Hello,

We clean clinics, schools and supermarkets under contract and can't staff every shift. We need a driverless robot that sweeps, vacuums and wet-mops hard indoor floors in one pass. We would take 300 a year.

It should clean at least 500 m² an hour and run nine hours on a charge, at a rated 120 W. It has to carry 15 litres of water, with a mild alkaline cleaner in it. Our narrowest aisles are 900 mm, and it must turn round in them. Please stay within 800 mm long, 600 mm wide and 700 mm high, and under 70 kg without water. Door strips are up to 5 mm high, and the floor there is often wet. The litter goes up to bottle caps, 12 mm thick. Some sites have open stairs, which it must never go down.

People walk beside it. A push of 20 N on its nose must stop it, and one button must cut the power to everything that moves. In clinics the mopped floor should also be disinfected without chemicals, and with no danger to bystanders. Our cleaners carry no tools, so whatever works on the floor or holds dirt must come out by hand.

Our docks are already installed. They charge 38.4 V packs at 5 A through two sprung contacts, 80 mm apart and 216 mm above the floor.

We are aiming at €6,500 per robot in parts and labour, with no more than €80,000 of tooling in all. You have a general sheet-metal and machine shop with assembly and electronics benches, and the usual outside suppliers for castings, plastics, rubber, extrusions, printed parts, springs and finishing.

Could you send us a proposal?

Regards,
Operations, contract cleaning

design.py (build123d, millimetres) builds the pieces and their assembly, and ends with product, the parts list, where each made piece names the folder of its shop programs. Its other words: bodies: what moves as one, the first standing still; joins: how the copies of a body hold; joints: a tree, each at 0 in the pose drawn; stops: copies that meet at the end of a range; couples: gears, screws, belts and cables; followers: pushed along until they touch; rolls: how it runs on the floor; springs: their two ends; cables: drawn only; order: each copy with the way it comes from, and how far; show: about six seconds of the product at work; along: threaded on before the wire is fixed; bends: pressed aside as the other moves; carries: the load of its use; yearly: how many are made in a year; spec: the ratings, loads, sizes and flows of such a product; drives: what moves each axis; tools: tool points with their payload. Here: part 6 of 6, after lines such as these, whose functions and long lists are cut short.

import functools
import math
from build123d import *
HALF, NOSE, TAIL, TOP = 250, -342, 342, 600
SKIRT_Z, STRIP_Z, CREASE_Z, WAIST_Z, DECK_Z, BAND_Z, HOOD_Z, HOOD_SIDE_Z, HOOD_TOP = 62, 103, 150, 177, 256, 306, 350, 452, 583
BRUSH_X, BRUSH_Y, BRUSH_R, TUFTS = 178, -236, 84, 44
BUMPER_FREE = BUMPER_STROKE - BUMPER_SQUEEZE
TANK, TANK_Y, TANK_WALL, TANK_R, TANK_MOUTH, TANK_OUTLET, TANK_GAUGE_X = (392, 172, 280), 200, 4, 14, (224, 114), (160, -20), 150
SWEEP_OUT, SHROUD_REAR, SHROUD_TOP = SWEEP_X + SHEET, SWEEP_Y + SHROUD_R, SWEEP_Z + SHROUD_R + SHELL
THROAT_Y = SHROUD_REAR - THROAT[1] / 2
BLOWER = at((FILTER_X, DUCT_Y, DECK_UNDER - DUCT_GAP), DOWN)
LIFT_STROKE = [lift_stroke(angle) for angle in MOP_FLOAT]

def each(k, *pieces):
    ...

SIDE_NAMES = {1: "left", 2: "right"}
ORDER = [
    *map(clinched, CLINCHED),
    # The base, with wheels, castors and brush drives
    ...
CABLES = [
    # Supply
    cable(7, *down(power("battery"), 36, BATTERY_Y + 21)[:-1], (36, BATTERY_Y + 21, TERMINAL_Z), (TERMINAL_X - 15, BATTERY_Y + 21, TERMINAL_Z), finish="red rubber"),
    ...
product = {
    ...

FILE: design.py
    "drives": [
        *[{"joint": f"{side} wheel", "by": each(k, "Hub motor stator", "Hub motor rotor"), "rated": 5, "peak": 14, "speed": 410} for k, side in SIDE_NAMES.items()],
        *[{"joint": f"{side} brush", "by": each(k, "Brush gearmotor", "Brush motor shaft"), "rated": 0.5, "peak": 1.2, "speed": 900} for k, side in SIDE_NAMES.items()],
        {"joint": "sweep roller", "by": each(1, "Sweep motor", "Sweep motor shaft"), "rated": 0.27, "peak": 0.8, "speed": 5400},
        {"joint": "mop roller", "by": each(1, "Mop gearmotor", "Mop motor shaft"), "rated": 2, "peak": 3.5, "speed": 600},
        {"joint": "mop lift", "by": each(1, "Lift actuator", "Lift rod"), "rated": 100, "peak": 150, "speed": 8},
        {"joint": "blower", "by": each(1, "Blower", "Impeller"), "rated": 0.018, "peak": 0.04, "speed": 90000},
    ],
    "tools": [{"on": "Water tank-1", "at": [0, TANK_Y, DECK_Z + TANK[2] / 2], "payload_kg": 15}],
    "carries": [{"on": ["Water tank-1"], "newtons": 150}],
    "cables": CABLES,
    "order": ORDER,
    "show": [
        {"light": True, "seconds": 0.3},
        {"move": {"roll": 700, "left brush": 1440, "right brush": 1440, "sweep roller": 3600, "mop roller": 1440, "blower": 7200}, "seconds": 2.5, "steady": True},
        {"move": {"bumper": BUMPER_FREE}, "seconds": 0.2},
        {"move": {"bumper": 0, "roll": 550, "mop lift": LIFT_STROKE[1]}, "seconds": 1.2},
        {"move": {"lid": 80, "service door": 2 * HALF, "latch": 90}, "seconds": 0.8},
        {"move": {"mop drawer": 300}, "seconds": 0.6},
        {"move": {"mop drawer": 0}, "seconds": 0.6},
        {"move": {"lid": 0, "service door": 0, "latch": 0, "mop lift": 0}, "seconds": 1.2},
    ],
    "spec": {"size": [TAIL - NOSE, 2 * (BRUSH_X + BRUSH_R), TOP], "grams": 56000, "volts": 38.4, "watts": 120, "run_hours": 9,
             "flows": [{"of": "air", "in": [0, THROAT_Y, SHROUD_TOP + 4], "out": list((BLOWER * Pos(31, 60, 26)).position), "bore": 22}]},
}
